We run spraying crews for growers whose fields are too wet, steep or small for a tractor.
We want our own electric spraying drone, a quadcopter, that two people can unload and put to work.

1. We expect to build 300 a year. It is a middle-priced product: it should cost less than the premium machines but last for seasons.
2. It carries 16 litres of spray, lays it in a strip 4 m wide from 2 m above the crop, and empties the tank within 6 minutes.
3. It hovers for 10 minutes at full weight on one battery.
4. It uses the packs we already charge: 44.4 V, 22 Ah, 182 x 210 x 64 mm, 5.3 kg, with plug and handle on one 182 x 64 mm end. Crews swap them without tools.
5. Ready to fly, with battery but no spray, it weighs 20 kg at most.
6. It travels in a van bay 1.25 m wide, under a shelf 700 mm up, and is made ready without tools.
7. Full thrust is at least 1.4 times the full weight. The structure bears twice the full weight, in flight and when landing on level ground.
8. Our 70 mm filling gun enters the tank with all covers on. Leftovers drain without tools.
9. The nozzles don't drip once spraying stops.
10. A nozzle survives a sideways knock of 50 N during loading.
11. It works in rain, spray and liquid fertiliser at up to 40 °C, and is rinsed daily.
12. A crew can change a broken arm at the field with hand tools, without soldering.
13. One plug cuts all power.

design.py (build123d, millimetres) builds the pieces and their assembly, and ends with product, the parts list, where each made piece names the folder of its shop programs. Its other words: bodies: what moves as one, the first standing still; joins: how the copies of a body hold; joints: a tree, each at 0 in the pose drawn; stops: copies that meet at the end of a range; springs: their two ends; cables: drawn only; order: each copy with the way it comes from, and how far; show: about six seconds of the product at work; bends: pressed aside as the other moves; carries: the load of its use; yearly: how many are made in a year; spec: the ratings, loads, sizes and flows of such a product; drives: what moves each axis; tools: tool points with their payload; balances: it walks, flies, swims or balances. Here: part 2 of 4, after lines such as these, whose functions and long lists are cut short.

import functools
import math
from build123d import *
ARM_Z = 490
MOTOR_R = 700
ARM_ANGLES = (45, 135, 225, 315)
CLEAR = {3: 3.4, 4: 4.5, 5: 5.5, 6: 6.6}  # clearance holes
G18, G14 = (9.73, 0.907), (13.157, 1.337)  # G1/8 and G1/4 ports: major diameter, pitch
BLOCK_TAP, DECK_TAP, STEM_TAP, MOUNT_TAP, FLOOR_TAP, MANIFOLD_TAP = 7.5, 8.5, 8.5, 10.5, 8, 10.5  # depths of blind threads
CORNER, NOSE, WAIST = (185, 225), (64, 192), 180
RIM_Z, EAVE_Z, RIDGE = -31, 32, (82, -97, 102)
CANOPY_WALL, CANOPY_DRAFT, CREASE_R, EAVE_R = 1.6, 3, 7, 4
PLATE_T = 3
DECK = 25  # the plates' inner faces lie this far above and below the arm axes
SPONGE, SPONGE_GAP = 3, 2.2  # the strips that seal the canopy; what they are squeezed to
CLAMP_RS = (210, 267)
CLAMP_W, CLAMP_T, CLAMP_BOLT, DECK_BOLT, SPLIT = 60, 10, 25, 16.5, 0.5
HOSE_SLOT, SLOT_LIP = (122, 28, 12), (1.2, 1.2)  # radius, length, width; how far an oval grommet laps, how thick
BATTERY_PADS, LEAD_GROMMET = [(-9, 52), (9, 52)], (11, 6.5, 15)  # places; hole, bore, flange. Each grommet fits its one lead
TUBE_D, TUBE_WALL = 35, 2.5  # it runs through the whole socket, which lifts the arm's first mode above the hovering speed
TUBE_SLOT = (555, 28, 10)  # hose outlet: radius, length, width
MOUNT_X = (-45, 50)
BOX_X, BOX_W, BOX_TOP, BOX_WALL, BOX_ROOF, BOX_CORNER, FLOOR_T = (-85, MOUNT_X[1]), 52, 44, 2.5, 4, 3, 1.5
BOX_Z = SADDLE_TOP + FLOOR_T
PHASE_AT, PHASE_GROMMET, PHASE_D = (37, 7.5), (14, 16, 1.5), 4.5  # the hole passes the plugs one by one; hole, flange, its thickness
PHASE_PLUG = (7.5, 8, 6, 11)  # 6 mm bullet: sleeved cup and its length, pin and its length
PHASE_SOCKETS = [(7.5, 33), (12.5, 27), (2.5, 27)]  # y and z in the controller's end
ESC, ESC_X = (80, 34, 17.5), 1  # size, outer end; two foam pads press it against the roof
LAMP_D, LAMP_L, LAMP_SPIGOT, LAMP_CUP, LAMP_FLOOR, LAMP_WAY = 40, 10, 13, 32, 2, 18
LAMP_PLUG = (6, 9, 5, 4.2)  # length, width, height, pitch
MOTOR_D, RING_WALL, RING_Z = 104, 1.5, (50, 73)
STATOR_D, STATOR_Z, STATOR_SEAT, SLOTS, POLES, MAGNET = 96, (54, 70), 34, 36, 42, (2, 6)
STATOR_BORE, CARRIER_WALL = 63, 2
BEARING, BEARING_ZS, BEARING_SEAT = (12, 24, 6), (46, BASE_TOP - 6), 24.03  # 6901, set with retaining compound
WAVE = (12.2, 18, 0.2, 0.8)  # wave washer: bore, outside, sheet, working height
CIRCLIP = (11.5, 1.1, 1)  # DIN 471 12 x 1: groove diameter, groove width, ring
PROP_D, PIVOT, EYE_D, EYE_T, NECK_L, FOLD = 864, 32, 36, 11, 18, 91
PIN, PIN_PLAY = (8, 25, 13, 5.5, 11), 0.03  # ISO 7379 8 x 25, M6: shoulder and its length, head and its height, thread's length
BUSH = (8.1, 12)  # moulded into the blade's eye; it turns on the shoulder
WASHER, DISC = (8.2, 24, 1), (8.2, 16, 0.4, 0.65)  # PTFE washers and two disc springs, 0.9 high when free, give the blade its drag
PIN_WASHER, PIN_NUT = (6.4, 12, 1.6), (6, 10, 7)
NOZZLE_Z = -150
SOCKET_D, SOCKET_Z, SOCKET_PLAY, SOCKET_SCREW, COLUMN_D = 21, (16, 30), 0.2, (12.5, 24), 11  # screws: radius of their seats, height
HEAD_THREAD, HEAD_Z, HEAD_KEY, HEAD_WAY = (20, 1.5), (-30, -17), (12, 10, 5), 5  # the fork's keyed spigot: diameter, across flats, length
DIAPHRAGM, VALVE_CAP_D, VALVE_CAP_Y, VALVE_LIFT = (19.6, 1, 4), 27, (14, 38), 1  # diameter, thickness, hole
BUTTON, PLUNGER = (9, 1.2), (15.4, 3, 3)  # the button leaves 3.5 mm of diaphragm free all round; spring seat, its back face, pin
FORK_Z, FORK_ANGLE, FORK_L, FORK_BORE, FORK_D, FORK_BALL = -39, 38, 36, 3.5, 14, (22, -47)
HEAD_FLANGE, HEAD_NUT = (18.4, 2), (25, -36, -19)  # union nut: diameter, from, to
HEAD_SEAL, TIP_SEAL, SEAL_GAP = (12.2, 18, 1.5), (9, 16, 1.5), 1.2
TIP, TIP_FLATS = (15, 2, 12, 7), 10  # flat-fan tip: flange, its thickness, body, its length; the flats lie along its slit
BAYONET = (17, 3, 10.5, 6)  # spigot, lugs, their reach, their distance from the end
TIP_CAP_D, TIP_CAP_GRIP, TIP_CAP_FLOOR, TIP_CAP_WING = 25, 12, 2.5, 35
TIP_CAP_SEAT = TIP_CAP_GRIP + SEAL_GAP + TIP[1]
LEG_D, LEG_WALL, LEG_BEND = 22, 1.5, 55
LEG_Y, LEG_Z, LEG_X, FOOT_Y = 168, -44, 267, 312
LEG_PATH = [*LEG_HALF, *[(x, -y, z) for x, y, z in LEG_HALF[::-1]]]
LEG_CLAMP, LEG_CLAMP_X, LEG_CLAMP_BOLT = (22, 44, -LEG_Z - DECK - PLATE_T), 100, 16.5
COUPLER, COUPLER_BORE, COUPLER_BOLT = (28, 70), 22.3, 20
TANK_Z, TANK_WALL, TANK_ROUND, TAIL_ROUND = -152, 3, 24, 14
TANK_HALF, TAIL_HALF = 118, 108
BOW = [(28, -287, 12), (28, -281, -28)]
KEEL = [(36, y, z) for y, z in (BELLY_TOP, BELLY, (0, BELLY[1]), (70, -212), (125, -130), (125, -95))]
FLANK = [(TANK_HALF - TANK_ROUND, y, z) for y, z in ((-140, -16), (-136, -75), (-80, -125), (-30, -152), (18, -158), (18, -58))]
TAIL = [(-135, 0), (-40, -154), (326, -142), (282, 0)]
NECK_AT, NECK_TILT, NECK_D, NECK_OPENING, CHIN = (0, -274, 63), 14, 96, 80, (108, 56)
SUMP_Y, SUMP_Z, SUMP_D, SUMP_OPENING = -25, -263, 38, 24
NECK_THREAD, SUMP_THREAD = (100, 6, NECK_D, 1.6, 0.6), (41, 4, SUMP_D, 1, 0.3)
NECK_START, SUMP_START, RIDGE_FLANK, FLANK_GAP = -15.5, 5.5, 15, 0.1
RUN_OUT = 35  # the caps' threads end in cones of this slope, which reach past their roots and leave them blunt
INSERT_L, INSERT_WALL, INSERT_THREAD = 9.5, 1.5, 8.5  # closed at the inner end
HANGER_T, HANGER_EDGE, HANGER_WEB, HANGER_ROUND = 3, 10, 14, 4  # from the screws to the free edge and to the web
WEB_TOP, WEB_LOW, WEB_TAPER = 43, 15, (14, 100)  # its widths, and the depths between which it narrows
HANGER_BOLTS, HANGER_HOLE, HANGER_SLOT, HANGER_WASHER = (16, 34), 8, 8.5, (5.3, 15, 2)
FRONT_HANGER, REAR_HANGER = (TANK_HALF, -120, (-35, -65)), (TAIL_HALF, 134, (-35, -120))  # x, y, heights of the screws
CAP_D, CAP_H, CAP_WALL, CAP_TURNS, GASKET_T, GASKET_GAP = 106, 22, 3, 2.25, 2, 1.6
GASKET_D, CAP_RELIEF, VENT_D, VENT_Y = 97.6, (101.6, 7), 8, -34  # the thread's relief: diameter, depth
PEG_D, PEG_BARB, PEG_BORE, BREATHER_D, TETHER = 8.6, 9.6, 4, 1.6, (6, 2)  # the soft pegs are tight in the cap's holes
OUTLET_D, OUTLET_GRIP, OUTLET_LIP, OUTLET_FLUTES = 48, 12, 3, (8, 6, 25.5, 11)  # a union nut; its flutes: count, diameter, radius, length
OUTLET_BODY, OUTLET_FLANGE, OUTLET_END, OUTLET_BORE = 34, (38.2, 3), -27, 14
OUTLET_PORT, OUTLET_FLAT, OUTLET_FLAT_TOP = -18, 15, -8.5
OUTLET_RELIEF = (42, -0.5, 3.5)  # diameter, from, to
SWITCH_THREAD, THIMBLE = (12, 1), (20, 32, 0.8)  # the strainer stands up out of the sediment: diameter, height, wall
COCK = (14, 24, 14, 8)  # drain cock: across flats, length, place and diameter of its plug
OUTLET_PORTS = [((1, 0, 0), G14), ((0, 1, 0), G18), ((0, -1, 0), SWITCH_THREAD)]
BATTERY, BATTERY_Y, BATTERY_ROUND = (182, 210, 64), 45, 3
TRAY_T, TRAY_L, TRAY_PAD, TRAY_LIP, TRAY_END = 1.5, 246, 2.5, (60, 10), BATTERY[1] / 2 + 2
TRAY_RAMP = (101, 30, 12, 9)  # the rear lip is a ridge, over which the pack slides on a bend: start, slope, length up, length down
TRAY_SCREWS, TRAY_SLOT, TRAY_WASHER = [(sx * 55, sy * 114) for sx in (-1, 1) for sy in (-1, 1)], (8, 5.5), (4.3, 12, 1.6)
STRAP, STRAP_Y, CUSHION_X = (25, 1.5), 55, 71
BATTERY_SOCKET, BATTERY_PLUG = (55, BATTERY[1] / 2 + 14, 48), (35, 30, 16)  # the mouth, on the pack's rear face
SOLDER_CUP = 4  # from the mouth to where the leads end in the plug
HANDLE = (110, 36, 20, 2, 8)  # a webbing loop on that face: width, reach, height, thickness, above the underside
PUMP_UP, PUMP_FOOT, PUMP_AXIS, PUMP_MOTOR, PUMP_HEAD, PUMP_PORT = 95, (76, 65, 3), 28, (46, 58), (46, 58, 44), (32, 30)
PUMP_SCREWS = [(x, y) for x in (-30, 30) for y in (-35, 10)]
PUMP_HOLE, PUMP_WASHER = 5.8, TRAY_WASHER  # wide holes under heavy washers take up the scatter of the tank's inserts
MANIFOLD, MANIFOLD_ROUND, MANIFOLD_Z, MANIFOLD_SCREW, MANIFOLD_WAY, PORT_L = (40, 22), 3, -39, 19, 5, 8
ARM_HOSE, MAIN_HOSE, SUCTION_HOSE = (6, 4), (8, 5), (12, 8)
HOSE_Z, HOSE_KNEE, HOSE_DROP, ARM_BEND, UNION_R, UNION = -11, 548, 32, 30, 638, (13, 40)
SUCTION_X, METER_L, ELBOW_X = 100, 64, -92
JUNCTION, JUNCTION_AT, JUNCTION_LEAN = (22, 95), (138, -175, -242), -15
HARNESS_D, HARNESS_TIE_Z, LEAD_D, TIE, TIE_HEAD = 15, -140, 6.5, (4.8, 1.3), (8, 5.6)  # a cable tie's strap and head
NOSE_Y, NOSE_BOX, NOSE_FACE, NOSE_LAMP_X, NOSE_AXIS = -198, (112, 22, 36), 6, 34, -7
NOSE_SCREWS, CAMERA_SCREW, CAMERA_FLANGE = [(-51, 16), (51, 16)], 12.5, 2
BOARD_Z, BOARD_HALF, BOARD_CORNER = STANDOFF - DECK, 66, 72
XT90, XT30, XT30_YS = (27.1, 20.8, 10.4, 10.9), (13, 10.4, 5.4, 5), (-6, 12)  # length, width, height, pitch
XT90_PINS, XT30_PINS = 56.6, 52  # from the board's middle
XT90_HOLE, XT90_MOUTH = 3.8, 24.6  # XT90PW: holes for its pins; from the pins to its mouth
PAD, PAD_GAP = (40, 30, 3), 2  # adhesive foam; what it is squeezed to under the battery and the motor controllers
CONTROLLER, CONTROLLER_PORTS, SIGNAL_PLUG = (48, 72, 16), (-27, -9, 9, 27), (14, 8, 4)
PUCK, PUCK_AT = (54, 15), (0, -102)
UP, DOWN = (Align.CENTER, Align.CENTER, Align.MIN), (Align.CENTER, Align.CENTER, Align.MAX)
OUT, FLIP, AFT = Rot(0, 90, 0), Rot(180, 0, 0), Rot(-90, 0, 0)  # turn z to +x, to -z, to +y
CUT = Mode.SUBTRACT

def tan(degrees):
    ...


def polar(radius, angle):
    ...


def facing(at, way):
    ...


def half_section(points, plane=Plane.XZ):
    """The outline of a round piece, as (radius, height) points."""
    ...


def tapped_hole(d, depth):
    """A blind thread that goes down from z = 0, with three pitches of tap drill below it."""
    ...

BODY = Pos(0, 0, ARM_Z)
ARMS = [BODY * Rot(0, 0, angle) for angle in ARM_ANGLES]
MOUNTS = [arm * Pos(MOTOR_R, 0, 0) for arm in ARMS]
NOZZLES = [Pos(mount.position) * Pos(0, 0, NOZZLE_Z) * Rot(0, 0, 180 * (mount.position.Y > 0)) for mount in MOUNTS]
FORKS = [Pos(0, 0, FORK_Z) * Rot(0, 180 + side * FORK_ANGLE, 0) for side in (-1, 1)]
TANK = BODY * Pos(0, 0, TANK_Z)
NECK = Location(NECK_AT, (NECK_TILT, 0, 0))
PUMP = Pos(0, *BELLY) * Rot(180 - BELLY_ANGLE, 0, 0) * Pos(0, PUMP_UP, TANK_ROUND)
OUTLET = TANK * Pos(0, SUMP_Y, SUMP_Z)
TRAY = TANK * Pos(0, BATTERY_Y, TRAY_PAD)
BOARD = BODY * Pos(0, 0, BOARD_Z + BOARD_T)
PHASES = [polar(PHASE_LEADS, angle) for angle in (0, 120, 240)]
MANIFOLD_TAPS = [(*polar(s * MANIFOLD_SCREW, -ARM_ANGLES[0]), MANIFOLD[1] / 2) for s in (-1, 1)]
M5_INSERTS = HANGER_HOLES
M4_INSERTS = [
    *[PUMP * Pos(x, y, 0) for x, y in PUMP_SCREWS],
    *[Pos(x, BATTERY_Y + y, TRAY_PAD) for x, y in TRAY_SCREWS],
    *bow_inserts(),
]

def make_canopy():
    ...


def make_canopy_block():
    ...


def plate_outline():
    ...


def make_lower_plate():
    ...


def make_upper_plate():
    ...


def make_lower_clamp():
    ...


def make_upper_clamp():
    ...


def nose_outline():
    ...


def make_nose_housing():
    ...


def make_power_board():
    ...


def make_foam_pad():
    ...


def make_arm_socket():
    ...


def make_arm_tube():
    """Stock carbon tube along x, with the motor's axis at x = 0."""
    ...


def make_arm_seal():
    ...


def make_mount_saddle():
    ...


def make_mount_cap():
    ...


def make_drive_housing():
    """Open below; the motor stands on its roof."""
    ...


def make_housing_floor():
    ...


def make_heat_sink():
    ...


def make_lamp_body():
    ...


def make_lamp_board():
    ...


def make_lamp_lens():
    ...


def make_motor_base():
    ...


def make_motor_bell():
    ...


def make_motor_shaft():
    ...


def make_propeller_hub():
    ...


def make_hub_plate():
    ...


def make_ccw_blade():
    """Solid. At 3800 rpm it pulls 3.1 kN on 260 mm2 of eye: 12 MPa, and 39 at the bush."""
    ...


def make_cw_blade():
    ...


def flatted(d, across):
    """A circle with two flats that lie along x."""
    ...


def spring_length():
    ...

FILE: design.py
def make_plunger():
    """It is buttoned through the diaphragm, which lies on z = 0."""
    button, neck, back = BUTTON[0] / 2, DIAPHRAGM[2] / 2, DIAPHRAGM[1]
    disc, seat, pin = PLUNGER[0] / 2, back + PLUNGER[1], PLUNGER[2] / 2
    end = seat + spring_length() - VALVE_LIFT
    with BuildPart() as plunger:
        revolve(half_section([(0, -BUTTON[1]), (button, -BUTTON[1]), (button, 0), (neck, 0), (neck, back), (button, back), (button, seat - 1.5), (disc, seat - 1.5), (disc, seat),
                              (pin, seat), (pin, end), (0, end)]), Axis.Z)
    return plunger.part


def make_twin_head():
    """One moulding. Its flats key it to the body, and a union nut draws it on to its seal."""
    top, (spigot, lug, reach, back) = HEAD_Z[0] - SEAL_GAP, BAYONET
    with BuildPart() as head:
        extrude(Plane.XY.offset(top) * flatted(*HEAD_KEY[:2]), amount=SEAL_GAP + HEAD_KEY[2], dir=(0, 0, 1))
        with Locations((0, 0, top)):
            Cylinder(HEAD_FLANGE[0] / 2, HEAD_FLANGE[1], align=DOWN)
            Cylinder(FORK_D / 2 + 0.5, top - FORK_BALL[1], align=DOWN)
        with Locations((0, 0, FORK_BALL[1])):
            Sphere(FORK_BALL[0] / 2, rotation=(0, 0, 90))
        with Locations(*FORKS):
            Cylinder(FORK_D / 2, FORK_L, align=UP)
            with Locations((0, 0, FORK_L)):
                Cylinder(spigot / 2, TIP_CAP_GRIP + 1, align=DOWN)
            with Locations(Pos(0, 0, FORK_L - back) * AFT):
                Cylinder(lug / 2, 2 * reach)
        with Locations((0, 0, FORK_Z - 1.5)):
            Cylinder(HEAD_WAY / 2, -FORK_Z, align=UP, mode=CUT)
        with Locations(*FORKS):
            Cylinder(FORK_BORE / 2, FORK_L, align=UP, mode=CUT)
            with Locations((0, 0, FORK_L)):
                Cylinder(TIP_SEAL[0] / 2, TIP_CAP_GRIP, align=DOWN, mode=CUT)  # room of the tip strainer
    return head.part


def make_head_nut():
    (d, low, high), lip = HEAD_NUT, HEAD_Z[0] - SEAL_GAP - HEAD_FLANGE[1]
    with BuildPart() as nut:
        with BuildSketch(Plane.XY.offset(low)):
            Circle(d / 2)
            with PolarLocations(d / 2, 12):
                Circle(1.2)
            Circle(FORK_D / 2 + 0.7, mode=CUT)
        extrude(amount=high - low)
        with Locations((0, 0, lip)):
            Cylinder(HEAD_THREAD[0] / 2, high - lip, align=UP, mode=CUT)
    return nut.part


def make_tip_cap():
    """A quarter-turn cap, along z from its mouth. Its flatted hole holds the fan across the line of flight."""
    r, seat, (spigot, lug, reach, back) = TIP_CAP_D / 2, TIP_CAP_SEAT, BAYONET
    low = TIP_CAP_GRIP - back - lug / 2
    with BuildPart() as cap:
        Cone(r, r - 0.5, seat + TIP_CAP_FLOOR, align=UP)
        fillet(cap.edges().sort_by(Axis.Z)[-1], 2)
        with BuildSketch():
            Rectangle(3, TIP_CAP_WING)
            with PolarLocations(r, 6):
                Circle(1.8)
        extrude(amount=seat - 1, taper=1)
        Cylinder(spigot / 2 + 0.15, seat - TIP[1], align=UP, mode=CUT)
        Cylinder(TIP[0] / 2 + 0.2, seat, align=UP, mode=CUT)
        extrude(flatted(TIP[2] + 0.4, TIP_FLATS + 0.2), amount=seat + TIP_CAP_FLOOR, dir=(0, 0, 1), mode=CUT)
        Box(2 * reach + 0.4, lug + 0.4, low + lug, align=UP, mode=CUT)  # the lugs' way in
        for plane in (Plane.XZ, Plane.XZ.rotated((0, 0, 180))):
            revolve(half_section([(spigot / 2, low), (reach + 0.3, low), (reach + 0.3, low + lug + 0.4), (spigot / 2, low + lug + 0.4)], plane), Axis.Z, 101, mode=CUT)
    return cap.part


# Landing gear


def swept_tube(points, bend, outside, bore):
    with BuildPart() as tube:
        with BuildLine():
            FilletPolyline(*points, radius=bend)
        with BuildSketch(Plane(points[0], z_dir=Vector(points[1]) - Vector(points[0]))):
            Circle(outside / 2)
            if bore:
                Circle(bore / 2, mode=CUT)
        sweep()
    return tube.part


def make_leg_frame():
    with BuildPart() as leg:
        add(swept_tube(LEG_PATH, LEG_BEND, LEG_D, LEG_D - 2 * LEG_WALL))
        with Locations(*[Pos(COUPLER_BOLT, s * LEG_Y, LEG_Z) * AFT for s in (-1, 1)]):
            Cylinder(CLEAR[4] / 2, 2 * LEG_D, mode=CUT)
    return leg.part


def leg_clamp_section():
    with BuildSketch() as section:
        with Locations((0, SPLIT)):
            Rectangle(LEG_CLAMP[1], LEG_CLAMP[2] - SPLIT, align=(Align.CENTER, Align.MIN))
        Circle(LEG_D / 2, mode=CUT)
        fillet(section.vertices(), 0.8)
    return section.sketch


def leg_clamp_half(hole):
    with BuildPart() as clamp:
        extrude(Plane.YZ * leg_clamp_section(), amount=LEG_CLAMP[0] / 2, both=True)
        with Locations((0, -LEG_CLAMP_BOLT), (0, LEG_CLAMP_BOLT)):
            Cylinder(hole / 2, LEG_CLAMP[2], align=UP, mode=CUT)
    return clamp.part


def make_leg_saddle():
    return leg_clamp_half(4)  # M4, used from both sides


def make_leg_clamp():
    return leg_clamp_half(CLEAR[4])


def coupler_side(d, chamfer_way):
    end = COUPLER[1] / 2
    return [(d / 2 + 0.5 * chamfer_way, end), (d / 2, end - 0.5), (d / 2, 0.5 - end), (d / 2 + 0.5 * chamfer_way, -end)]


def make_leg_coupler():
    with BuildPart() as coupler:
        revolve(half_section(coupler_side(COUPLER[0], -1)[::-1] + coupler_side(COUPLER_BORE, 1)), Axis.Z)
        with Locations(*[Pos(0, 0, s * COUPLER_BOLT) * AFT for s in (-1, 1)]):
            Cylinder(CLEAR[4] / 2, 2 * COUPLER[0], mode=CUT)
    return coupler.part


# Tank and its fittings


def ridge(thread, play, start, half_turns):
    """A coarse thread, `play` larger all round; it rises from the height `start` on the +x side."""
    crest, pitch, root, narrow = thread[0] / 2 + play, thread[1], thread[2] / 2 - 0.4, thread[3] / 2 + play
    wide = narrow + (crest - root) * tan(RIDGE_FLANK)
    with BuildPart() as half_turn:
        with BuildLine():
            Helix(pitch, pitch / 2, crest)
        sweep(half_section([(root, -wide), (crest, -narrow), (crest, narrow), (root, wide)]), is_frenet=True)
    return [Pos(0, 0, start + n * pitch / 2) * Rot(0, 0, 180 * n) * half_turn.part for n in range(half_turns)]


def drawn_up(thread):
    """How far a cap's groove lies off the middle of the ridge, when its flank bears."""
    return thread[4] * (1 + tan(RIDGE_FLANK)) - FLANK_GAP


@functools.cache
def tank_form(inset):
    """The tank as a solid, `inset` under its skin."""
    with BuildPart() as hopper:
        ConvexPolyhedron([(s * x, y, z) for x, y, z in BOW + KEEL + FLANK for s in (1, -1)], align=None)
        offset(amount=TANK_ROUND - inset)
    with BuildPart() as tail:
        with BuildSketch(Plane.YZ):
            Polygon(*TAIL, align=None)
            if inset:
                offset(amount=-inset, kind=Kind.INTERSECTION)
        extrude(amount=TAIL_HALF - inset, both=True)
        fillet(tail.edges(), TAIL_ROUND - inset)
    neck, chin, sump = NECK_D / 2 - inset, CHIN[0] / 2 - inset, SUMP_D / 2 - inset
    with BuildPart() as filler:
        with BuildSketch(Plane.XZ) as section:
            with BuildLine():
                Polyline((0, -CHIN[1] - chin), (0, -inset), (neck, -inset), (neck, -CAP_H - inset / 4), (chin, -CAP_H - 12 - inset / 4), (chin, -CHIN[1]))
                RadiusArc((chin, -CHIN[1]), (0, -CHIN[1] - chin), chin)
            make_face()
            fillet(section.vertices().group_by(Axis.Y)[-1].sort_by(Axis.X)[-1], 4 - inset)
        revolve(axis=Axis.Z)
        if not inset:
            add(ridge(NECK_THREAD, 0, NECK_START, 3))
    with BuildPart() as outlet:
        revolve(half_section([(0, inset), (sump, inset), (sump, 13 + inset / 2), (sump + 20, 33 + inset / 2), (0, 33 + inset / 2)]), Axis.Z)
        fillet(outlet.edges().group_by(Axis.Z)[0].filter_by(GeomType.CIRCLE), 4 - inset)
        if not inset:
            add(ridge(SUMP_THREAD, 0, SUMP_START, 3))
    with BuildPart() as form:
        add(hopper.part)
        add(tail.part)
        with Locations(NECK):
            add(filler.part)
        with Locations((0, SUMP_Y, SUMP_Z)):
            add(outlet.part)
        with BuildSketch(Plane.XY.offset(-1 - inset)):
            with Locations(*[(0, BATTERY_Y + y) for x, y in TRAY_SCREWS if x > 0]):
                Rectangle(BATTERY[0] - inset / 2, 38 - inset / 2)  # ribs that lift the tray over its straps
        extrude(amount=TRAY_PAD + 1, taper=65)
        for d, places in ((5, M5_INSERTS), (4, M4_INSERTS)):
            with Locations(*places):
                add(insert_pocket(d, inset), mode=CUT)
    return form.part


def insert_pocket(d, wall):
    """The pocket of an insert, or the boss that grows round it."""
    with BuildPart() as pocket:
        with Locations((0, 0, 1)):
            Cylinder(d / 2 + INSERT_WALL + wall, INSERT_L + wall + 1, align=DOWN)
        if wall:
            fillet(pocket.edges().sort_by(Axis.Z)[0], wall)
    return pocket.part


def make_tank():
    with BuildPart() as tank:
        add(tank_form(0))
        add(tank_form(TANK_WALL), mode=CUT)
        with Locations(NECK):
            Cylinder(NECK_OPENING / 2, 4 * TANK_WALL, mode=CUT)
        with Locations((0, SUMP_Y, SUMP_Z)):
            Cylinder(SUMP_OPENING / 2, 4 * TANK_WALL, mode=CUT)
    return tank.part


def hanger_depth(height):
    """How far a screw of the tank lies under the lower plate."""
    return -DECK - PLATE_T - TANK_Z - height


def hanger_length(heights):
    return hanger_depth(min(heights)) + HANGER_EDGE + 2


def hanger_web(heights):
    """The flat of the web between its two bends, with their corner relieved."""
    bend, length = 2 * HANGER_T, hanger_length(heights)
    with BuildSketch() as web:
        Polygon((bend, -bend), (bend, -length), (WEB_LOW, -length), (WEB_LOW, -WEB_TAPER[1]), (WEB_TOP, -WEB_TAPER[0]), (WEB_TOP, -bend), align=None)
        fillet(web.vertices().filter_by(lambda v: (v.X, v.Y) == (WEB_LOW, -length)), HANGER_ROUND)
        with Locations((bend, -bend)):
            Circle(HANGER_T, mode=CUT)
    return web.sketch


def hanger_flange():
    """The section of a flange with its bend; its outer face lies on x = 0."""
    t = HANGER_T
    with BuildSketch() as section:
        Polygon((0, -HANGER_EDGE), (t, -HANGER_EDGE), (t, HANGER_WEB), (2.5 * t, HANGER_WEB), (2.5 * t, HANGER_WEB + t), (0, HANGER_WEB + t), align=None)
        fillet(section.vertices().filter_by(lambda v: (v.X, v.Y) == (0, HANGER_WEB + t)), 2 * t)
        fillet(section.vertices().filter_by(lambda v: (v.X, v.Y) == (t, HANGER_WEB)), t)
        Rectangle(4 * t, 4 * HANGER_WEB, mode=Mode.INTERSECT)
    return section.sketch


def hanger(heights):
    """Its foot lies under z = 0, its strap outside x = 0, and its web toward +y."""
    t, length = HANGER_T, hanger_length(heights)
    upper, lower = map(hanger_depth, heights)
    with BuildPart() as angle:
        extrude(Plane.XZ.offset(-HANGER_WEB) * hanger_web(heights), amount=t, dir=(0, 1, 0))
        extrude(Pos(0, 0, -3 * t) * hanger_flange(), amount=length - 3 * t, dir=(0, 0, -1))
        extrude(Pos(3 * t, 0, 0) * OUT * hanger_flange(), amount=WEB_TOP - 3 * t, dir=(1, 0, 0))
        fillet(angle.edges().group_by(Axis.Y)[0].filter_by(lambda edge: abs(edge.length - t) < 0.01), HANGER_ROUND)
        with Locations(*[(x, 0) for x in HANGER_BOLTS]):
            Cylinder(HANGER_HOLE / 2, 2 * t, mode=CUT)
        with BuildSketch(Plane.YZ):
            with Locations((0, -upper)):
                Circle(CLEAR[5] / 2)
            with Locations((0, -lower)):
                SlotOverall(HANGER_SLOT, CLEAR[5], rotation=90)
        extrude(amount=t, mode=CUT)
    return angle.part


def make_front_left_hanger():
    return hanger(FRONT_HANGER[2])


def make_front_right_hanger():
    with BuildPart() as angle:
        mirror(hanger(FRONT_HANGER[2]), about=Plane.XZ)
    return angle.part


def make_rear_left_hanger():
    with BuildPart() as angle:
        mirror(hanger(REAR_HANGER[2]), about=Plane.XZ)
    return angle.part


def make_rear_right_hanger():
    return hanger(REAR_HANGER[2])


def thread_relief(thread, d, floor, end):
    """The section of the groove into which a cap's thread runs out, with a cone on the thread's side, at the height `end`."""
    inside = thread[2] / 2
    cone = math.copysign((d / 2 - inside) * tan(RUN_OUT), end - floor)
    return [(inside, floor), (d / 2, floor), (d / 2, end), (inside, end + cone)]


def filler_cap_relief():
    return thread_relief(NECK_THREAD, CAP_RELIEF[0], -GASKET_T, -CAP_RELIEF[1])


def filler_cap_moulding():
    """The underside of its crown is at z = 0."""
    r, bore, rim = CAP_D / 2, NECK_D / 2 + NECK_THREAD[4], CAP_WALL - CAP_H
    with BuildPart() as cap:
        with BuildSketch(Plane.XZ) as section:
            Polygon((0, 0), (bore, 0), (bore + 0.2, rim + 2.5), (NECK_THREAD[0] / 2 + 1, rim), (r, rim), (r - 0.4, CAP_WALL + 1), (r - 8, CAP_WALL + 1), (r - 10, CAP_WALL), (0, CAP_WALL), align=None)
            fillet(section.vertices().group_by(Axis.Y)[-1].sort_by(Axis.X)[-1], 3)
        revolve(axis=Axis.Z)
        with Locations((0, 0, rim)), PolarLocations(r - 0.2, 24):
            Cone(1.5, 1.1, CAP_H - 4, align=UP)  # grip ribs
        with Locations((0, 0), (0, VENT_Y)):
            Cylinder(VENT_D / 2, CAP_WALL, align=UP, mode=CUT)
    return cap.part


def make_filler_cap():
    with BuildPart() as cap:
        add(filler_cap_moulding())
        revolve(half_section(filler_cap_relief()), Axis.Z, mode=CUT)
        for half_turn in ridge(NECK_THREAD, NECK_THREAD[4], NECK_START - GASKET_GAP + drawn_up(NECK_THREAD) - NECK_THREAD[1], 6):
            add(half_turn, mode=CUT)
    return cap.part


def make_breather():
    """Two barbed pegs and a tether; the middle peg lets air in."""
    r, barb, bore, under = PEG_D / 2, PEG_BARB / 2, PEG_BORE / 2, -CAP_WALL
    with BuildPart() as breather:
        with BuildSketch():
            with Locations((0, VENT_Y / 2)):
                Rectangle(TETHER[0], -VENT_Y)
            with Locations((0, 0), (0, VENT_Y)):
                Circle(VENT_D)
        extrude(amount=TETHER[1])
        Cone(VENT_D / 2 + 1.5, VENT_D / 2, 7, align=UP)
        for y in (0, VENT_Y):
            peg = half_section([(bore - 0.1, 0), (r, 0), (r, under), (barb, under - 0.4), (r - 0.8, under - 3), (bore, under - 3)], Plane.XZ.offset(-y))
            revolve(peg, Axis((0, y, 0), (0, 0, 1)))
        Cone(bore - 0.1, bore - 0.2, 5, align=UP, mode=CUT)
        Cylinder(BREATHER_D / 2, 7, align=UP, mode=CUT)
    return breather.part


def make_cap_gasket():
    with BuildPart() as gasket:
        with BuildSketch():
            Circle(GASKET_D / 2)
            Circle(NECK_OPENING / 2, mode=CUT)
        extrude(amount=GASKET_T)
    return gasket.part


def outlet_cap_inside():
    core, way, lip = SUMP_D / 2 + SUMP_THREAD[4], OUTLET_BODY / 2 + 0.2, -GASKET_GAP - OUTLET_FLANGE[1]
    mouth = OUTLET_RELIEF[0] / 2
    return [(mouth, OUTLET_GRIP), (core, OUTLET_GRIP - (mouth - core) * tan(RUN_OUT)), (core, lip), (way, lip), (way, lip - OUTLET_LIP)]


def outlet_cap_outside():
    r, end = OUTLET_D / 2, outlet_cap_inside()[-1][1]
    return [(r - 1, end), (r, end + 1), (r, OUTLET_GRIP - 0.5), (r - 0.5, OUTLET_GRIP)]


def outlet_flutes():
    count, _, radius, _ = OUTLET_FLUTES
    return [polar(radius, 360 * n / count) for n in range(count)]


def make_outlet_cap():
    """A union nut: it squeezes the strainer's rim whichever way the ports point. The end of the tank's sump is at z = 0."""
    outside = outlet_cap_outside()
    with BuildPart() as cap:
        revolve(half_section(outside + outlet_cap_inside()), Axis.Z)
        revolve(half_section(thread_relief(SUMP_THREAD, *OUTLET_RELIEF)), Axis.Z, mode=CUT)
        for half_turn in ridge(SUMP_THREAD, SUMP_THREAD[4], SUMP_START - drawn_up(SUMP_THREAD) - SUMP_THREAD[1], 7):
            add(half_turn, mode=CUT)
        with Locations(*[(x, y, outside[0][1]) for x, y in outlet_flutes()]):
            Cylinder(OUTLET_FLUTES[1] / 2, OUTLET_FLUTES[3], align=UP, mode=CUT)
    return cap.part


def outlet_body_outside():
    r, flange, under = OUTLET_BODY / 2, OUTLET_FLANGE[0] / 2, -GASKET_GAP - OUTLET_FLANGE[1]
    return [(r - 1, OUTLET_END), (r, OUTLET_END + 1), (r, under), (flange, under), (flange, -GASKET_GAP - 0.4), (flange - 0.4, -GASKET_GAP)]


def outlet_body_inside():
    bore = OUTLET_BORE / 2
    return [(bore + 2, -GASKET_GAP), (bore, -GASKET_GAP - 2), (bore, OUTLET_END + 2.2)]


def make_outlet_body():
    """The spray leaves to +x; the drain cock sits at +y, the level switch at -y."""
    inside = outlet_body_inside()
    with BuildPart() as body:
        revolve(half_section([(0, OUTLET_END), *outlet_body_outside(), *inside, (0, inside[-1][1])]), Axis.Z)
        with Locations((0, 0, OUTLET_END)), PolarLocations(OUTLET_FLAT, 4):
            Box(10, OUTLET_D, OUTLET_FLAT_TOP - OUTLET_END, align=(Align.MIN, Align.CENTER, Align.MIN), mode=CUT)  # seats of the fittings
        for way, thread in OUTLET_PORTS:
            with Locations(facing((0, 0, OUTLET_PORT), way)):
                Cylinder(thread[0] / 2, OUTLET_FLAT, align=UP, mode=CUT)
    return body.part


def make_manifold():
    """One G1/8 port below, and one toward each arm."""
    size, height = MANIFOLD
    with BuildPart() as block:
        with BuildSketch():
            RectangleRounded(size, size, MANIFOLD_ROUND)
        extrude(amount=height / 2, both=True)
        for turn in (OUT, AFT):
            with Locations(turn):
                Cylinder(MANIFOLD_WAY / 2, size, mode=CUT)
        with PolarLocations(size / 2, 4), Locations(OUT):
            Cylinder(G18[0] / 2, PORT_L, align=DOWN, mode=CUT)
            Cylinder(4.4, PORT_L + 3 * G18[1], align=DOWN, mode=CUT)
        with Locations((0, 0, -height / 2)):
            Cylinder(G18[0] / 2, PORT_L, align=UP, mode=CUT)
            Cylinder(4.4, height / 2 + 2, align=UP, mode=CUT)
        with Locations(*MANIFOLD_TAPS):
            add(tapped_hole(4, MANIFOLD_TAP), mode=CUT)
    return block.part


def tray_roots():
    """Where the bends of the front lip and of the rear ridge begin."""
    return TRAY_T - TRAY_END, TRAY_RAMP[0] - 1.5 * TRAY_T * tan(TRAY_RAMP[1] / 2)


def tray_floor():
    lip = TRAY_LIP[0]
    with BuildSketch() as outline:
        RectangleRounded(BATTERY[0], TRAY_L, 6)
        for s, root in zip((-1, 1), tray_roots()):
            with Locations((0, root + s * TRAY_L / 2)):
                Rectangle(lip + 6, TRAY_L, mode=CUT)
            with Locations(*[(side * (lip / 2 + 1.5), root + s * (TRAY_L / 2 - 3.5)) for side in (-1, 1)]):
                SlotOverall(TRAY_L, 3, rotation=90, mode=CUT)  # bend reliefs
        with GridLocations(0, STRAP_Y, 1, 3):
            RectangleRounded(100, 36, 8, mode=CUT)
        with Locations(*TRAY_SCREWS):
            SlotOverall(*TRAY_SLOT, rotation=90, mode=CUT)
    return outline.sketch


def make_battery_tray():
    (lip, high), (start, slope, up, down), (front, rear), middle = TRAY_LIP, TRAY_RAMP, tray_roots(), TRAY_T / 2
    (run_up, rise), (run_down, fall) = polar(up, slope), polar(down, slope)
    front_lip = [(front + 1, middle), (-TRAY_END - middle, middle), (-TRAY_END - middle, high)]
    rear_ridge = [(rear - 1, middle), (start, middle), (start + run_up, middle + rise), (start + run_up + run_down, middle + rise - fall)]
    with BuildPart() as tray:
        extrude(tray_floor(), amount=TRAY_T)
        for corners in (front_lip, rear_ridge):
            with BuildSketch(Plane.YZ):
                with BuildLine():
                    FilletPolyline(*corners, radius=1.5 * TRAY_T)
                trace(line_width=TRAY_T)
            extrude(amount=lip / 2, both=True)
    return tray.part


# Bought pieces, to their outside sizes; seals that come with a fitting are left off


def make_cap_screw(d, length):
    """ISO 4762"""
    head, key = {3: (5.5, 2.5), 4: (7, 3)}[d]
    with BuildPart() as screw:
        Cylinder(head / 2, d, align=UP)
        Cylinder(d / 2, length, align=DOWN)
        with BuildSketch(Plane.XY.offset(d)):
            RegularPolygon(key / 2, 6, major_radius=False)
        extrude(amount=-0.55 * d, mode=CUT)
    return screw.part


def make_button_screw(d, length):
    """ISO 7380"""
    head, high, key = {3: (5.7, 1.65, 2), 4: (7.6, 2.2, 2.5), 5: (9.5, 2.75, 3), 6: (10.5, 3.3, 4)}[d]
    with BuildPart() as screw:
        revolve(half_section([(0, -length), (d / 2, -length), (d / 2, 0), (head / 2, 0), (0.45 * head, 0.4 * high), (0.62 * key, high), (0, high)]), Axis.Z)
        with BuildSketch(Plane.XY.offset(high)):
            RegularPolygon(key / 2, 6, major_radius=False)
        extrude(amount=-0.6 * high, mode=CUT)
    return screw.part


def make_countersunk_screw(d, length):
    """ISO 10642"""
    with BuildPart() as screw:
        revolve(half_section([(0, -length), (d / 2, -length), (d / 2, -0.62 * d), (1.12 * d, 0), (0, 0)]), Axis.Z)
    return screw.part


def make_tapping_screw(d, length):
    with BuildPart() as screw:
        revolve(half_section([(0, -length), (0.1 * d, -length), (d / 2, 0.8 * d - length), (d / 2, 0), (0.95 * d, 0), (0.95 * d, 0.45 * d), (0.6 * d, 0.83 * d), (0, 0.83 * d)]), Axis.Z)
    return screw.part


def make_shoulder_screw():
    """ISO 7379"""
    d, length, head, high, threaded = PIN
    with BuildPart() as screw:
        Cylinder(head / 2, high, align=UP)
        chamfer(screw.edges().sort_by(Axis.Z)[-1], 0.8)
        Cylinder((d - PIN_PLAY) / 2, length, align=DOWN)
        Cylinder(PIN_NUT[0] / 2, length + threaded, align=DOWN)
        with BuildSketch(Plane.XY.offset(high)):
            RegularPolygon(2, 6, major_radius=False)
        extrude(amount=-0.6 * high, mode=CUT)
    return screw.part


def make_nut(d, across, high):
    with BuildPart() as nut:
        with BuildSketch():
            RegularPolygon(across / 2, 6, major_radius=False)
            Circle(d / 2, mode=CUT)
        extrude(amount=high)
    return nut.part


def make_ring(bore, outside, high):
    """Washers, bearing rings, flat seals and hose clips."""
    with BuildPart() as ring:
        with BuildSketch():
            Circle(outside / 2)
            Circle(bore / 2, mode=CUT)
        extrude(amount=high)
    return ring.part


def make_bearing_ring(bore, outside):
    with BuildPart() as ring:
        add(make_ring(bore, outside, BEARING[2]))
        chamfer(ring.edges().filter_by(GeomType.CIRCLE), 0.3)
    return ring.part


def make_insert(d):
    with BuildPart() as insert:
        Cylinder(d / 2 + INSERT_WALL, INSERT_L, align=DOWN)  # its knurl and grooves are left off
        Cylinder(d / 2, INSERT_THREAD, align=DOWN, mode=CUT)
    return insert.part


def make_plate_nut():
    """Its flange is bonded to the top of the lower plate; the bond only keeps it from turning."""
    with BuildPart() as nut:
        revolve(half_section([(2.5, -0.9), (3.1, -0.9), (3.1, 0), (7.5, 0), (7.5, 1), (4, 1), (4, 4), (2.5, 4)]), Axis.Z)
    return nut.part


def make_grommet(size):
    hole, bore, flange = (d / 2 for d in size)
    with BuildPart() as grommet:
        revolve(half_section([(bore, 2), (flange, 2), (flange, 0), (hole, 0), (hole, -PLATE_T), (flange, -PLATE_T), (flange, -PLATE_T - 2), (bore, -PLATE_T - 2)]), Axis.Z)
    return grommet.part


def make_hose_grommet():
    """In the lower plate; a blind oval grommet, pierced for its hose."""
    (at, length, width), (lap, lip) = HOSE_SLOT, SLOT_LIP
    with BuildPart() as grommet:
        for grow, z, thick in ((0, UNDER, PLATE_T), (2 * lap, UNDER - lip, lip), (2 * lap, -DECK, lip)):
            with BuildSketch(Plane((at, 0, z))):
                SlotOverall(length + grow, width + grow)
            extrude(amount=thick)
        add(make_hose(ARM_RUN, (ARM_HOSE[0], 0), ARM_BEND), mode=CUT)
    return grommet.part


def make_arm_grommet():
    """The same kind, bent to the arm tube."""
    (at, length, width), (lap, lip), r = TUBE_SLOT, SLOT_LIP, TUBE_D / 2
    with BuildPart() as grommet:
        with BuildSketch(Plane((at, 0, 0))):
            SlotOverall(length + 2 * lap, width + 2 * lap)
        extrude(amount=-TUBE_D)
        add(OUT * make_ring(2 * (r - TUBE_WALL - lip / 2), 2 * (r + lip), MOTOR_R), mode=Mode.INTERSECT)
        add(Pos(MOTOR_R, 0, 0) * make_arm_tube(), mode=CUT)
        add(make_hose(ARM_RUN, (ARM_HOSE[0], 0), ARM_BEND), mode=CUT)
    return grommet.part


def make_phase_grommet():
    """Slit, so that it closes round the three leads once their plugs have passed."""
    hole, flange, lip = PHASE_GROMMET[0] / 2, PHASE_GROMMET[1] / 2, PHASE_GROMMET[2]
    with BuildPart() as grommet:
        revolve(half_section([(0, lip), (flange, lip), (flange, 0), (hole, 0), (hole, -BOX_ROOF), (flange, -BOX_ROOF), (flange, -BOX_ROOF - lip), (0, -BOX_ROOF - lip)]), Axis.Z)
        with Locations(*PHASES):
            Cylinder(PHASE_D / 2, 4 * BOX_ROOF, mode=CUT)
    return grommet.part


def make_rim_seal():
    with BuildPart() as seal:
        with BuildSketch():
            add(plate_outline())
            offset(amount=SPONGE)
            add(plate_outline(), mode=CUT)
        extrude(amount=PLATE_T)
    return seal.part

def make_nose_seal():
    """Round the nose unit, against the inside of the canopy's wall."""
    width, depth, height = NOSE_BOX
    low, high = -DECK, height - DECK + SPONGE
    near, far = (CANOPY_WALL - NOSE[1] - NOSE_Y + (z - RIM_Z) * tan(CANOPY_DRAFT) + SPONGE_GAP - SPONGE for z in (low, high))
    with BuildPart() as seal:
        with BuildSketch(Plane.YZ):
            Polygon((near, low), (near + SPONGE, low), (far + SPONGE, high), (far, high), align=None)
        extrude(amount=width / 2 + SPONGE, both=True)
        extrude(nose_outline(), amount=-depth, mode=CUT)
    return seal.part


def make_circlip():
    inner = CIRCLIP[0] / 2
    with BuildPart() as ring:
        with BuildSketch():
            with Locations((0, 0.35)):
                Circle(inner + 1.45)
            with Locations((-3.35, -0.6 * inner), (3.35, -0.6 * inner)):
                Rectangle(3.4, inner, align=(Align.CENTER, Align.MAX))
            Circle(inner + 3.3, mode=Mode.INTERSECT)
            Circle(inner, mode=CUT)
            Rectangle(3.3, 3 * inner, align=(Align.CENTER, Align.MAX), mode=CUT)
        extrude(amount=CIRCLIP[2])
    return ring.part


def make_wave_washer():
    bore, outside, sheet, high = WAVE
    wave = (high - sheet) / 2
    rims = [Edge.make_spline([(*polar(d / 2, a), wave + wave * math.cos(math.radians(3 * a))) for a in range(0, 360, 10)], periodic=True) for d in (bore, outside)]
    with BuildPart() as washer:
        extrude(Face.make_surface_from_curves(*rims), amount=sheet, dir=(0, 0, 1))
    return washer.part


def make_disc_spring():
    """As fitted; its outer edge stands on z = 0."""
    bore, outside, sheet, high = DISC
    with BuildPart() as disc:
        revolve(half_section([(outside / 2, 0), (outside / 2, sheet), (bore / 2, high), (bore / 2, high - sheet)]), Axis.Z)
    return disc.part


def make_stator_stack():
    r = STATOR_D / 2
    with BuildPart() as stack:
        with BuildSketch(Plane.XY.offset(STATOR_Z[0])):
            Circle(r)
            Circle(STATOR_BORE / 2, mode=CUT)
            with PolarLocations(0, SLOTS, 180 / SLOTS):
                Polygon((r - 13, -1.5), (r - 2, -2.5), (r + 1, 0), (r - 2, 2.5), (r - 13, 1.5), align=None, mode=CUT)
        extrude(amount=STATOR_Z[1] - STATOR_Z[0])
    return stack.part


def make_stator_carrier():
    hub, rim = STATOR_SEAT / 2, STATOR_BORE / 2
    with BuildPart() as carrier:
        with BuildSketch(Plane.XY.offset(STATOR_Z[0])):
            Circle(rim)
            Circle(rim - CARRIER_WALL, mode=CUT)
            Circle(hub + CARRIER_WALL)
            with PolarLocations((hub + rim) / 2, 6):
                Rectangle(rim - hub - CARRIER_WALL, CARRIER_WALL)
            Circle(hub, mode=CUT)
        extrude(amount=STATOR_Z[1] - STATOR_Z[0])
    return carrier.part


def make_windings():
    r, stack = STATOR_D / 2, STATOR_Z[1] - STATOR_Z[0]
    with BuildPart() as coils:
        with Locations((0, 0, sum(STATOR_Z) / 2)), PolarLocations(r - 7.8, SLOTS):
            Box(10, 6.6, stack + 7)
        add(make_stator_stack(), mode=CUT)
    return coils.part


def make_magnet_ring():
    inside = MOTOR_D / 2 - RING_WALL
    with BuildPart() as ring:
        with BuildSketch(Plane.XY.offset(RING_Z[0])):
            Circle(MOTOR_D / 2)
            Circle(inside, mode=CUT)
        extrude(amount=RING_Z[1] - RING_Z[0])
        with Locations((0, 0, STATOR_Z[0])), PolarLocations(inside - MAGNET[0], POLES):
            Box(MAGNET[0] + 0.2, MAGNET[1], STATOR_Z[1] - STATOR_Z[0], align=(Align.MIN, Align.CENTER, Align.MIN))
    return ring.part


def make_module(size):
    """A potted or cased electronic unit."""
    with BuildPart() as module:
        with BuildSketch():
            RectangleRounded(*size[:2], 3)
        extrude(amount=size[2])
    return module.part


def make_motor_controller():
    """The three sockets for the motor are potted into its outer end."""
    with BuildPart() as unit:
        add(make_module(ESC))
        with Locations(*[Pos(ESC[0] / 2, y, z - BOX_Z - PAD_GAP) * OUT for y, z in PHASE_SOCKETS]):
            Cylinder(PHASE_PLUG[2] / 2, PHASE_PLUG[3], align=DOWN, mode=CUT)
    return unit.part


def make_phase_plug():
    """One to a lead; their order in the sockets sets the way the rotor turns."""
    with BuildPart() as plug:
        with Locations(OUT):
            Cylinder(PHASE_PLUG[0] / 2, PHASE_PLUG[1], align=UP)
            Cylinder(PHASE_PLUG[2] / 2, PHASE_PLUG[3], align=DOWN)
    return plug.part


def make_flight_controller():
    with BuildPart() as unit:
        add(make_module(CONTROLLER))
        chamfer(unit.faces().sort_by(Axis.Z)[-1].edges(), 1.5)
        with Locations(*[(s * CONTROLLER[0] / 2, y, CONTROLLER[2] / 2) for s in (-1, 1) for y in CONTROLLER_PORTS]):
            Box(12, *SIGNAL_PLUG[1:], mode=CUT)
    return unit.part


def make_signal_plug():
    with BuildPart() as plug:
        with Locations((SIGNAL_PLUG[0] / 2 - 6, 0, 0)):
            Box(*SIGNAL_PLUG)
    return plug.part


def make_puck():
    with BuildPart() as puck:
        Cylinder(PUCK[0] / 2, PUCK[1], align=UP)
        fillet(puck.edges().sort_by(Axis.Z)[-1], 5)
    return puck.part


def keyed_mouth(width, height):
    """The chamfered outline that keys an XT plug, across x."""
    with BuildSketch(Plane.YZ) as mouth:
        Rectangle(width, height)
        chamfer(mouth.vertices().group_by(Axis.X)[-1], height / 3)
    return mouth.sketch


def make_socket(size):
    """A board socket, with the middle of its mouth at the origin, facing +x."""
    length, width, height, _ = size
    with BuildPart() as socket:
        Box(length, width, height, align=(Align.MAX, Align.CENTER, Align.CENTER))
        extrude(keyed_mouth(width - 2, height - 2), amount=length / 2, dir=(-1, 0, 0), mode=CUT)
    return socket.part


def make_plug(size):
    length, width, height, _ = size
    with BuildPart() as plug:
        Box(length, width, height, align=(Align.MIN, Align.CENTER, Align.CENTER))
        extrude(keyed_mouth(width - 2, height - 2), amount=length / 2, dir=(-1, 0, 0))
    return plug.part


def make_battery():
    """Socket and handle are on its rear face, in the open."""
    (width, length, height), (x, mouth, z), (span, reach, wide, thick, above) = BATTERY, BATTERY_SOCKET, HANDLE
    with BuildPart() as pack:
        Box(width, length, height, align=UP)
        fillet(pack.edges(), BATTERY_ROUND)
        with Locations((x, mouth, z)):
            Box(BATTERY_PLUG[0] + 6, mouth - length / 2, BATTERY_PLUG[2] + 4, align=(Align.CENTER, Align.MAX, Align.CENTER))
        extrude(Pos(BATTERY_SOCKET) * Rot(0, 0, 90) * keyed_mouth(BATTERY_PLUG[0] - 4, BATTERY_PLUG[2] - 4), amount=12, dir=(0, -1, 0), mode=CUT)
        with BuildSketch(Plane((0, length / 2, above))):
            RectangleRounded(span, 2 * reach, 20)
            RectangleRounded(span - 2 * thick, 2 * (reach - thick), 20 - thick, mode=CUT)
        extrude(amount=wide)
    return pack.part


def make_battery_plug():
    with BuildPart() as plug:
        Box(*BATTERY_PLUG, align=(Align.CENTER, Align.MIN, Align.CENTER))
        extrude(Rot(0, 0, 90) * keyed_mouth(BATTERY_PLUG[0] - 4, BATTERY_PLUG[2] - 4), amount=12, dir=(0, -1, 0))
        with Locations(*[Pos(x, SOLDER_CUP, 0) * AFT for x, _ in BATTERY_PADS]):
            Cylinder(LEAD_D / 2 + 0.2, BATTERY_PLUG[1], align=UP, mode=CUT)
    return plug.part


def make_strap():
    width, thick = STRAP
    with BuildPart() as strap:
        for grow, mode in ((thick, Mode.ADD), (0, CUT)):
            with BuildSketch(Plane.XZ) as loop:
                with Locations((0, -grow)):
                    Rectangle(BATTERY[0] + 2 * grow, TRAY_T + PAD_GAP + BATTERY[2] + 2 * grow, align=(Align.CENTER, Align.MIN))
                fillet(loop.vertices().group_by(Axis.Y)[-1], BATTERY_ROUND + grow)
                if grow:
                    fillet(loop.vertices().group_by(Axis.Y)[0], grow)
            extrude(amount=width / 2, both=True, mode=mode)
    return strap.part


def make_tie(*bundle):
    """A cable tie, drawn shut round these sections, with its head at +x."""
    width, thick = TIE
    with BuildPart() as tie:
        with BuildSketch():
            inside = make_hull([edge for section in bundle for edge in section.edges()])
            offset(amount=thick)
            with Locations((inside.bounding_box().max.X, 0)):
                Rectangle(*TIE_HEAD[::-1], align=(Align.MIN, Align.CENTER))
            add(inside, mode=CUT)
        extrude(amount=width)
    return tie.part


def make_nose_lamp():
    """Its head lies in front of z = 0."""
    with BuildPart() as lamp:
        Cylinder(7.5, 4, align=DOWN)
        fillet(lamp.edges().sort_by(Axis.Z)[0], 3)
        Cylinder(5, NOSE_FACE + 8, align=UP)
    return lamp.part


def make_camera():
    """Its flange's face is at z = 0, and its lens looks along -z."""
    with BuildPart() as camera:
        Box(30, 19, CAMERA_FLANGE, align=UP)
        Box(19, 19, 12, align=UP)
        Cylinder(7, NOSE_FACE + 3, align=DOWN)
        with Locations((-CAMERA_SCREW, 0), (CAMERA_SCREW, 0)):
            Cylinder(1.2, CAMERA_FLANGE, align=UP, mode=CUT)
    return camera.part


def barb(at, way, hose_bore, length):
    """A tail for a hose, from `at` along `way`."""
    r = hose_bore / 2
    with BuildPart() as tail:
        revolve(half_section([(0, -2), (r, -2), (r, length - 8), (r + 0.3, length - 8), (r, length - 4), (r + 0.3, length - 4), (r - 0.3, length), (0, length)]), Axis.Z)
    return facing(at, way) * tail.part


def make_pump_body():
    motor, long = PUMP_MOTOR
    port_y, port_z = PUMP_PORT
    half = PUMP_HEAD[0] / 2
    with BuildPart() as pump:
        with BuildSketch():
            with Locations((0, (PUMP_SCREWS[0][1] + PUMP_SCREWS[1][1]) / 2)):
                RectangleRounded(*PUMP_FOOT[:2], 6)
            with Locations(*PUMP_SCREWS):
                Circle(PUMP_HOLE / 2, mode=CUT)
        extrude(amount=PUMP_FOOT[2])
        with Locations(Pos(0, 2, PUMP_AXIS) * AFT):
            Cylinder(motor / 2, long + 2, align=DOWN)
        fillet(pump.edges().sort_by(Axis.Y)[0], 6)
        with BuildSketch(Plane.XY.offset(2)):
            with Locations((0, PUMP_HEAD[1] / 2)):
                RectangleRounded(*PUMP_HEAD[:2], 8)
        extrude(amount=PUMP_HEAD[2] - 2)
        with Locations((0, -20, 2)):
            Box(24, 42, 8, align=UP)
        with Locations((0, PUMP_HEAD[1] / 2, PUMP_HEAD[2])):
            Cylinder(15, 3, align=DOWN, mode=CUT)
        add(barb((half, port_y, port_z), (1, 0, 0), SUCTION_HOSE[1], 18))
        add(barb((-half, port_y, port_z), (-1, 0, 0), MAIN_HOSE[1] + 0.2, 16))
        with Locations(Pos(0, port_y, port_z) * OUT):
            Cylinder(1.8, 100, mode=CUT)
            Cylinder(3, 50, align=UP, mode=CUT)
        with Locations(Pos(0, -4, PUMP_AXIS) * AFT):
            Cylinder(motor / 2 - 2.5, long - 10, align=DOWN, mode=CUT)
            Cylinder(3.05, 16, align=UP, mode=CUT)
    return pump.part


def make_pump_rotor():
    with BuildPart() as rotor:
        with Locations(Pos(0, -4, PUMP_AXIS) * AFT):
            Cylinder(3, 15.9, align=UP)
            Cylinder(3, 2, align=DOWN)
            with Locations((0, 0, -0.1)):
                Cylinder(PUMP_MOTOR[0] / 2 - 3.5, PUMP_MOTOR[1] - 10.2, align=DOWN)
    return rotor.part


def make_pump_cover():
    with BuildPart() as cover:
        with BuildSketch(Plane.XY.offset(PUMP_HEAD[2])):
            with Locations((0, PUMP_HEAD[1] / 2)):
                RectangleRounded(PUMP_HEAD[0] - 6, PUMP_HEAD[1] - 6, 8)
        extrude(amount=13, taper=15)
        with Locations((0, PUMP_HEAD[1] / 2, PUMP_HEAD[2] + 13)), GridLocations(22, 34, 2, 2):
            Cylinder(2.75, 1.5, align=UP)  # screw heads
        with Locations((0, PUMP_HEAD[1] / 2, PUMP_HEAD[2])):
            Cylinder(15, 3, align=DOWN)
    return cover.part


def make_flow_meter():
    """The spray runs along z."""
    half = METER_L / 2 - 18
    with BuildPart() as meter:
        Cylinder(half + 1, 22, rotation=(0, 90, 0))
        Cylinder(7, 2 * half)
        for s in (-1, 1):
            add(barb((0, 0, s * half), (0, 0, s), SUCTION_HOSE[1], 18))
        Cylinder(3, 2 * METER_L, mode=CUT)
    return meter.part


def make_threaded_stud(thread, length, across, high):
    with BuildPart() as stud:
        with BuildSketch():
            RegularPolygon(across / 2, 6, major_radius=False)
        extrude(amount=high)
        Cylinder(thread[0] / 2, length, align=DOWN)
    return stud.part


def make_outlet_barb():
    with BuildPart() as fitting:
        add(make_threaded_stud(G14, 8, 15, 6))
        add(barb((0, 0, 6), (0, 0, 1), SUCTION_HOSE[1], 22))
        Cylinder(3, 80, mode=CUT)
    return fitting.part


def make_level_switch():
    with BuildPart() as switch:
        add(make_threaded_stud(SWITCH_THREAD, 8, 15, 5))
        Cylinder(6, 14, align=UP)
        with Locations((0, 0, -8)):
            Cone(0.5, 3.5, 3, align=DOWN)  # prism
    return switch.part


def make_strainer():
    r, high, wall = THIMBLE[0] / 2, *THIMBLE[1:]
    with BuildPart() as strainer:
        revolve(half_section([(0, high), (r, high), (r, GASKET_T), (SUMP_D / 2, GASKET_T), (SUMP_D / 2, 0), (r - wall, 0), (r - wall, high - wall), (0, high - wall)]), Axis.Z)
        with Locations((0, 0, 5)), PolarLocations(r, 12):
            Box(4, 2.5, high - 8, align=UP, mode=CUT)  # 22 cm2 of mesh, coarsened
    return strainer.part


def make_drain_cock():
    across, length, at, plug = COCK
    with BuildPart() as cock:
        add(make_threaded_stud(G18, 8, across, length))
        add(barb((0, 0, length), (0, 0, 1), 7, 14))
        Cylinder(2.25, 4 * length, mode=CUT)
        with Locations(Pos(0, 0, at) * AFT * Pos(0, 0, 2 - across / 2)):
            Cylinder(plug / 2 + 0.05, across, align=UP, mode=CUT)
            Cylinder(plug / 2 + 0.85, 1.6, align=UP, mode=CUT)
    return cock.part


def make_drain_lever():
    """With its plug; shut."""
    across, _, at, plug = COCK
    with BuildPart() as lever:
        with Locations(Pos(0, 0, at) * AFT * Pos(0, 0, 2 - across / 2)):
            Cylinder(plug / 2, across, align=UP)
            Cylinder(plug / 2 + 0.8, 1.5, align=UP)  # the collar that keeps it in
            with Locations((6, 0, across - 1)):
                Box(22, plug + 1, 4, align=UP)
        with Locations(Pos(0, 0, at) * OUT):
            Cylinder(2.25, 2 * plug, mode=CUT)
    return lever.part


def make_push_in_fitting():
    with BuildPart() as fitting:
        add(make_threaded_stud(G18, 6, 13, 5))
        Cylinder(5.9, 16.5, align=UP)
        Cylinder(5, 19, align=UP)
        Cylinder(2.25, 20, mode=CUT)
        with Locations((0, 0, 2)):
            Cylinder(ARM_HOSE[0] / 2, 20, align=UP, mode=CUT)
    return fitting.part


def elbow_leg(bore):
    """One push-in leg of an elbow, along z from its corner, and its bore."""
    with BuildPart() as leg:
        revolve(half_section([(0, 0), (7.5, 0), (7.5, 21), (5, 21), (5, 22), (6, 22), (6, 23.5), (0, 23.5)]), Axis.Z)
    with BuildPart() as way:
        revolve(half_section([(0, -2.8), (2.8, -2.8), (2.8, 5), (bore / 2, 5), (bore / 2, 24), (0, 24)]), Axis.Z)
    return leg.part, way.part


def make_manifold_elbow():
    leg, way = elbow_leg(MAIN_HOSE[0])
    with BuildPart() as elbow:
        add(make_threaded_stud(G18, 6, 13, 5))
        with Locations((0, 0, 5)):
            Cylinder(7.4, 12, align=UP)
        with Locations(Pos(0, 0, 15) * OUT):
            add(leg)
            add(way, mode=CUT)
        Cylinder(2.7, 30, mode=CUT)
    return elbow.part


def make_line_elbow():
    leg, way = elbow_leg(MAIN_HOSE[0])
    with BuildPart() as elbow:
        Sphere(7.7)
        with Locations(Location(), OUT):
            add(leg)
            add(way, mode=CUT)
    return elbow.part


def make_union():
    d, length = UNION
    half = [(2, 0), (2, 2), (ARM_HOSE[0] / 2, 2), (ARM_HOSE[0] / 2, length / 2), (d / 2 - 1.5, length / 2), (d / 2 - 1.5, length / 2 - 2.5), (d / 2, length / 2 - 2.5), (d / 2, 5), (d / 2 - 1, 3)]
    with BuildPart() as union:
        revolve(half_section([*half[1:], *[(r, -z) for r, z in half[:0:-1]]]), Axis.Z)
    return union.part


def make_tip():
    flange, thick, body, length = TIP
    with BuildPart() as tip:
        revolve(half_section([(4, 0), (flange / 2, 0), (flange / 2, thick), (body / 2, thick), (body / 2, thick + length - 1), (body / 2 - 1, thick + length), (0.5, thick + length), (0.5, length - 1), (4, length - 3)]), Axis.Z)
        with Locations(*[(0, s * (TIP_FLATS + body) / 2, thick) for s in (-1, 1)]):
            Box(body, body, length, align=UP, mode=CUT)
        with BuildSketch(Plane.YZ):
            Polygon((0, length), (1, thick + length), (-1, thick + length), align=None)  # the slit that spreads the fan
        extrude(amount=body, both=True, mode=CUT)
    return tip.part


# Hose runs, by their corners
DROP_WAY = Vector(math.cos(math.radians(HOSE_DROP)), 0, -math.sin(math.radians(HOSE_DROP)))
UNION_AT = Vector(UNION_R, 0, HOSE_Z - (UNION_R - HOSE_KNEE) * tan(HOSE_DROP))
ARM_RUN = [(MANIFOLD[0] / 2 + 2, 0, MANIFOLD_Z), (HOSE_SLOT[0] - 18, 0, MANIFOLD_Z), (HOSE_SLOT[0] + 22, 0, HOSE_Z), (HOSE_KNEE, 0, HOSE_Z), UNION_AT - DROP_WAY * 2]
DROP_RUN = [UNION_AT + DROP_WAY * 2, (MOTOR_R, 0, HOSE_Z - (MOTOR_R - HOSE_KNEE) * tan(HOSE_DROP)), (MOTOR_R, 0, NOZZLE_Z + SOCKET_Z[0] + 1)]
PORT = (TANK * PUMP * Pos(0, *PUMP_PORT)).position
SUMP_PORT = (OUTLET * Pos(0, 0, OUTLET_PORT)).position
SUCTION_LOW, SUCTION_HIGH = SUMP_PORT + (SUCTION_X, 0, 0), PORT + (SUCTION_X, 0, 0)
METER_WAY = (SUCTION_HIGH - SUCTION_LOW).normalized()
METER_AT = (SUCTION_LOW + SUCTION_HIGH) / 2
SUMP_RUN = [SUMP_PORT + (OUTLET_FLAT + 8, 0, 0), SUCTION_LOW, METER_AT - METER_WAY * (METER_L / 2 - 16)]
INLET_RUN = [METER_AT + METER_WAY * (METER_L / 2 - 16), SUCTION_HIGH, PORT + (PUMP_HEAD[0] / 2 + 2, 0, 0)]
ELBOW_AT, ELBOW_WAY = PORT + (ELBOW_X, 0, 0), Vector(0, 0.4, 1).normalized()
LINK_RUN = [PORT - (PUMP_HEAD[0] / 2 + 2, 0, 0), ELBOW_AT + (5, 0, 0)]
FEED_Z_AT = ARM_Z + MANIFOLD_Z - MANIFOLD[1] / 2 - 15
RISER_RUN = [ELBOW_AT + ELBOW_WAY * 5, ELBOW_AT + ELBOW_WAY * 40, (-130, -152, 250), (-130, -150, 398), (0, -85, FEED_Z_AT), (0, -5, FEED_Z_AT)]
CLIPS = [
    facing(SUMP_RUN[0] + (3, 0, 0), (1, 0, 0)),
    facing(SUMP_RUN[-1] - METER_WAY * 1.5, -METER_WAY),
    facing(INLET_RUN[0] + METER_WAY * 1.5, METER_WAY),
    facing(INLET_RUN[-1] + (1.5, 0, 0), (1, 0, 0)),
]


def make_link_hose():
    with BuildPart() as hose:
        with BuildSketch(Plane(LINK_RUN[0], z_dir=(-1, 0, 0))):
            Circle(MAIN_HOSE[0] / 2)
            Circle(MAIN_HOSE[1] / 2, mode=CUT)
        extrude(amount=(LINK_RUN[1] - LINK_RUN[0]).length)
    return hose.part


def make_hose(run, size, bend):
    return swept_tube([Vector(point) for point in run], bend, *size)


CLAMPS = [arm * Pos(r, 0, 0) * Rot(0, 0, 90) for arm in ARMS for r in CLAMP_RS]
VALVES = [nozzle * AFT for nozzle in NOZZLES]
TIPS = [nozzle * fork * Pos(0, 0, FORK_L) for nozzle in NOZZLES for fork in FORKS]
LAMPS = [mount * Pos(MOUNT_X[1], 0, 0) * OUT for mount in MOUNTS]
XT90S = [BOARD * Rot(0, 0, angle) * Pos(XT90_PINS + XT90_MOUTH, 0, XT90[2] / 2) for angle in ARM_ANGLES]
XT30S = [BOARD * Pos(BOARD_HALF, y, XT30[2] / 2) for y in XT30_YS]
CONTROLLER_AT = BOARD * Pos(0, 0, PAD[2])
PORTS = [CONTROLLER_AT * Pos(s * CONTROLLER[0] / 2, y, CONTROLLER[2] / 2) * Rot(0, 0, 90 - 90 * s) for s in (1, -1) for y in CONTROLLER_PORTS]
PACK = TRAY * Pos(0, 0, TRAY_T + PAD_GAP)
HARNESS_AT = BODY * Pos(FRONT_HANGER[0] + WEB_LOW + HARNESS_D / 2, FRONT_HANGER[1] + HANGER_WEB + HANGER_T / 2, HARNESS_TIE_Z)
PACK_SOCKET = PACK * Pos(BATTERY_SOCKET)
PHASE_PLUGS = [mount * Pos(ESC_X, y, z) for mount in MOUNTS for y, z in PHASE_SOCKETS]
LAMP_PLUGS = [mount * Pos(MOUNT_X[1] + LAMP_FLOOR - LAMP_PLUG[0], 0, 0) * Rot(0, 0, 180) for mount in MOUNTS]
NOZZLE_SCREWS = [nozzle * Pos(0, 0, SOCKET_SCREW[1]) * Rot(0, s * 90, 0) * Pos(0, 0, SOCKET_SCREW[0]) for nozzle in NOZZLES for s in (-1, 1)]
DRAIN = OUTLET * Pos(0, OUTLET_FLAT, OUTLET_PORT) * AFT * Rot(0, 0, -90)
FILLER = TANK * NECK * Pos(0, 0, GASKET_GAP)
JUNCTION_TOP = BODY * Location(JUNCTION_AT, (JUNCTION_LEAN, 0, 0))
UNDER = -DECK - PLATE_T

if __name__ == "__main__":
    canopy, canopy_block, lower_plate, upper_plate = make_canopy(), make_canopy_block(), make_lower_plate(), make_upper_plate()
    lower_clamp, upper_clamp, nose_housing, power_board, foam_pad = make_lower_clamp(), make_upper_clamp(), make_nose_housing(), make_power_board(), make_foam_pad()
    arm_socket, arm_tube, arm_seal, saddle, mount_cap = make_arm_socket(), make_arm_tube(), make_arm_seal(), make_mount_saddle(), make_mount_cap()
    housing, housing_floor, heat_sink = make_drive_housing(), make_housing_floor(), make_heat_sink()
    lamp_body, lamp_board, lamp_lens = make_lamp_body(), make_lamp_board(), make_lamp_lens()
    base, bell, shaft, hub, hub_plate = make_motor_base(), make_motor_bell(), make_motor_shaft(), make_propeller_hub(), make_hub_plate()
    ccw_blade, cw_blade, bush, blade_spring = make_ccw_blade(), make_cw_blade(), make_ring(*BUSH, EYE_T), make_disc_spring()
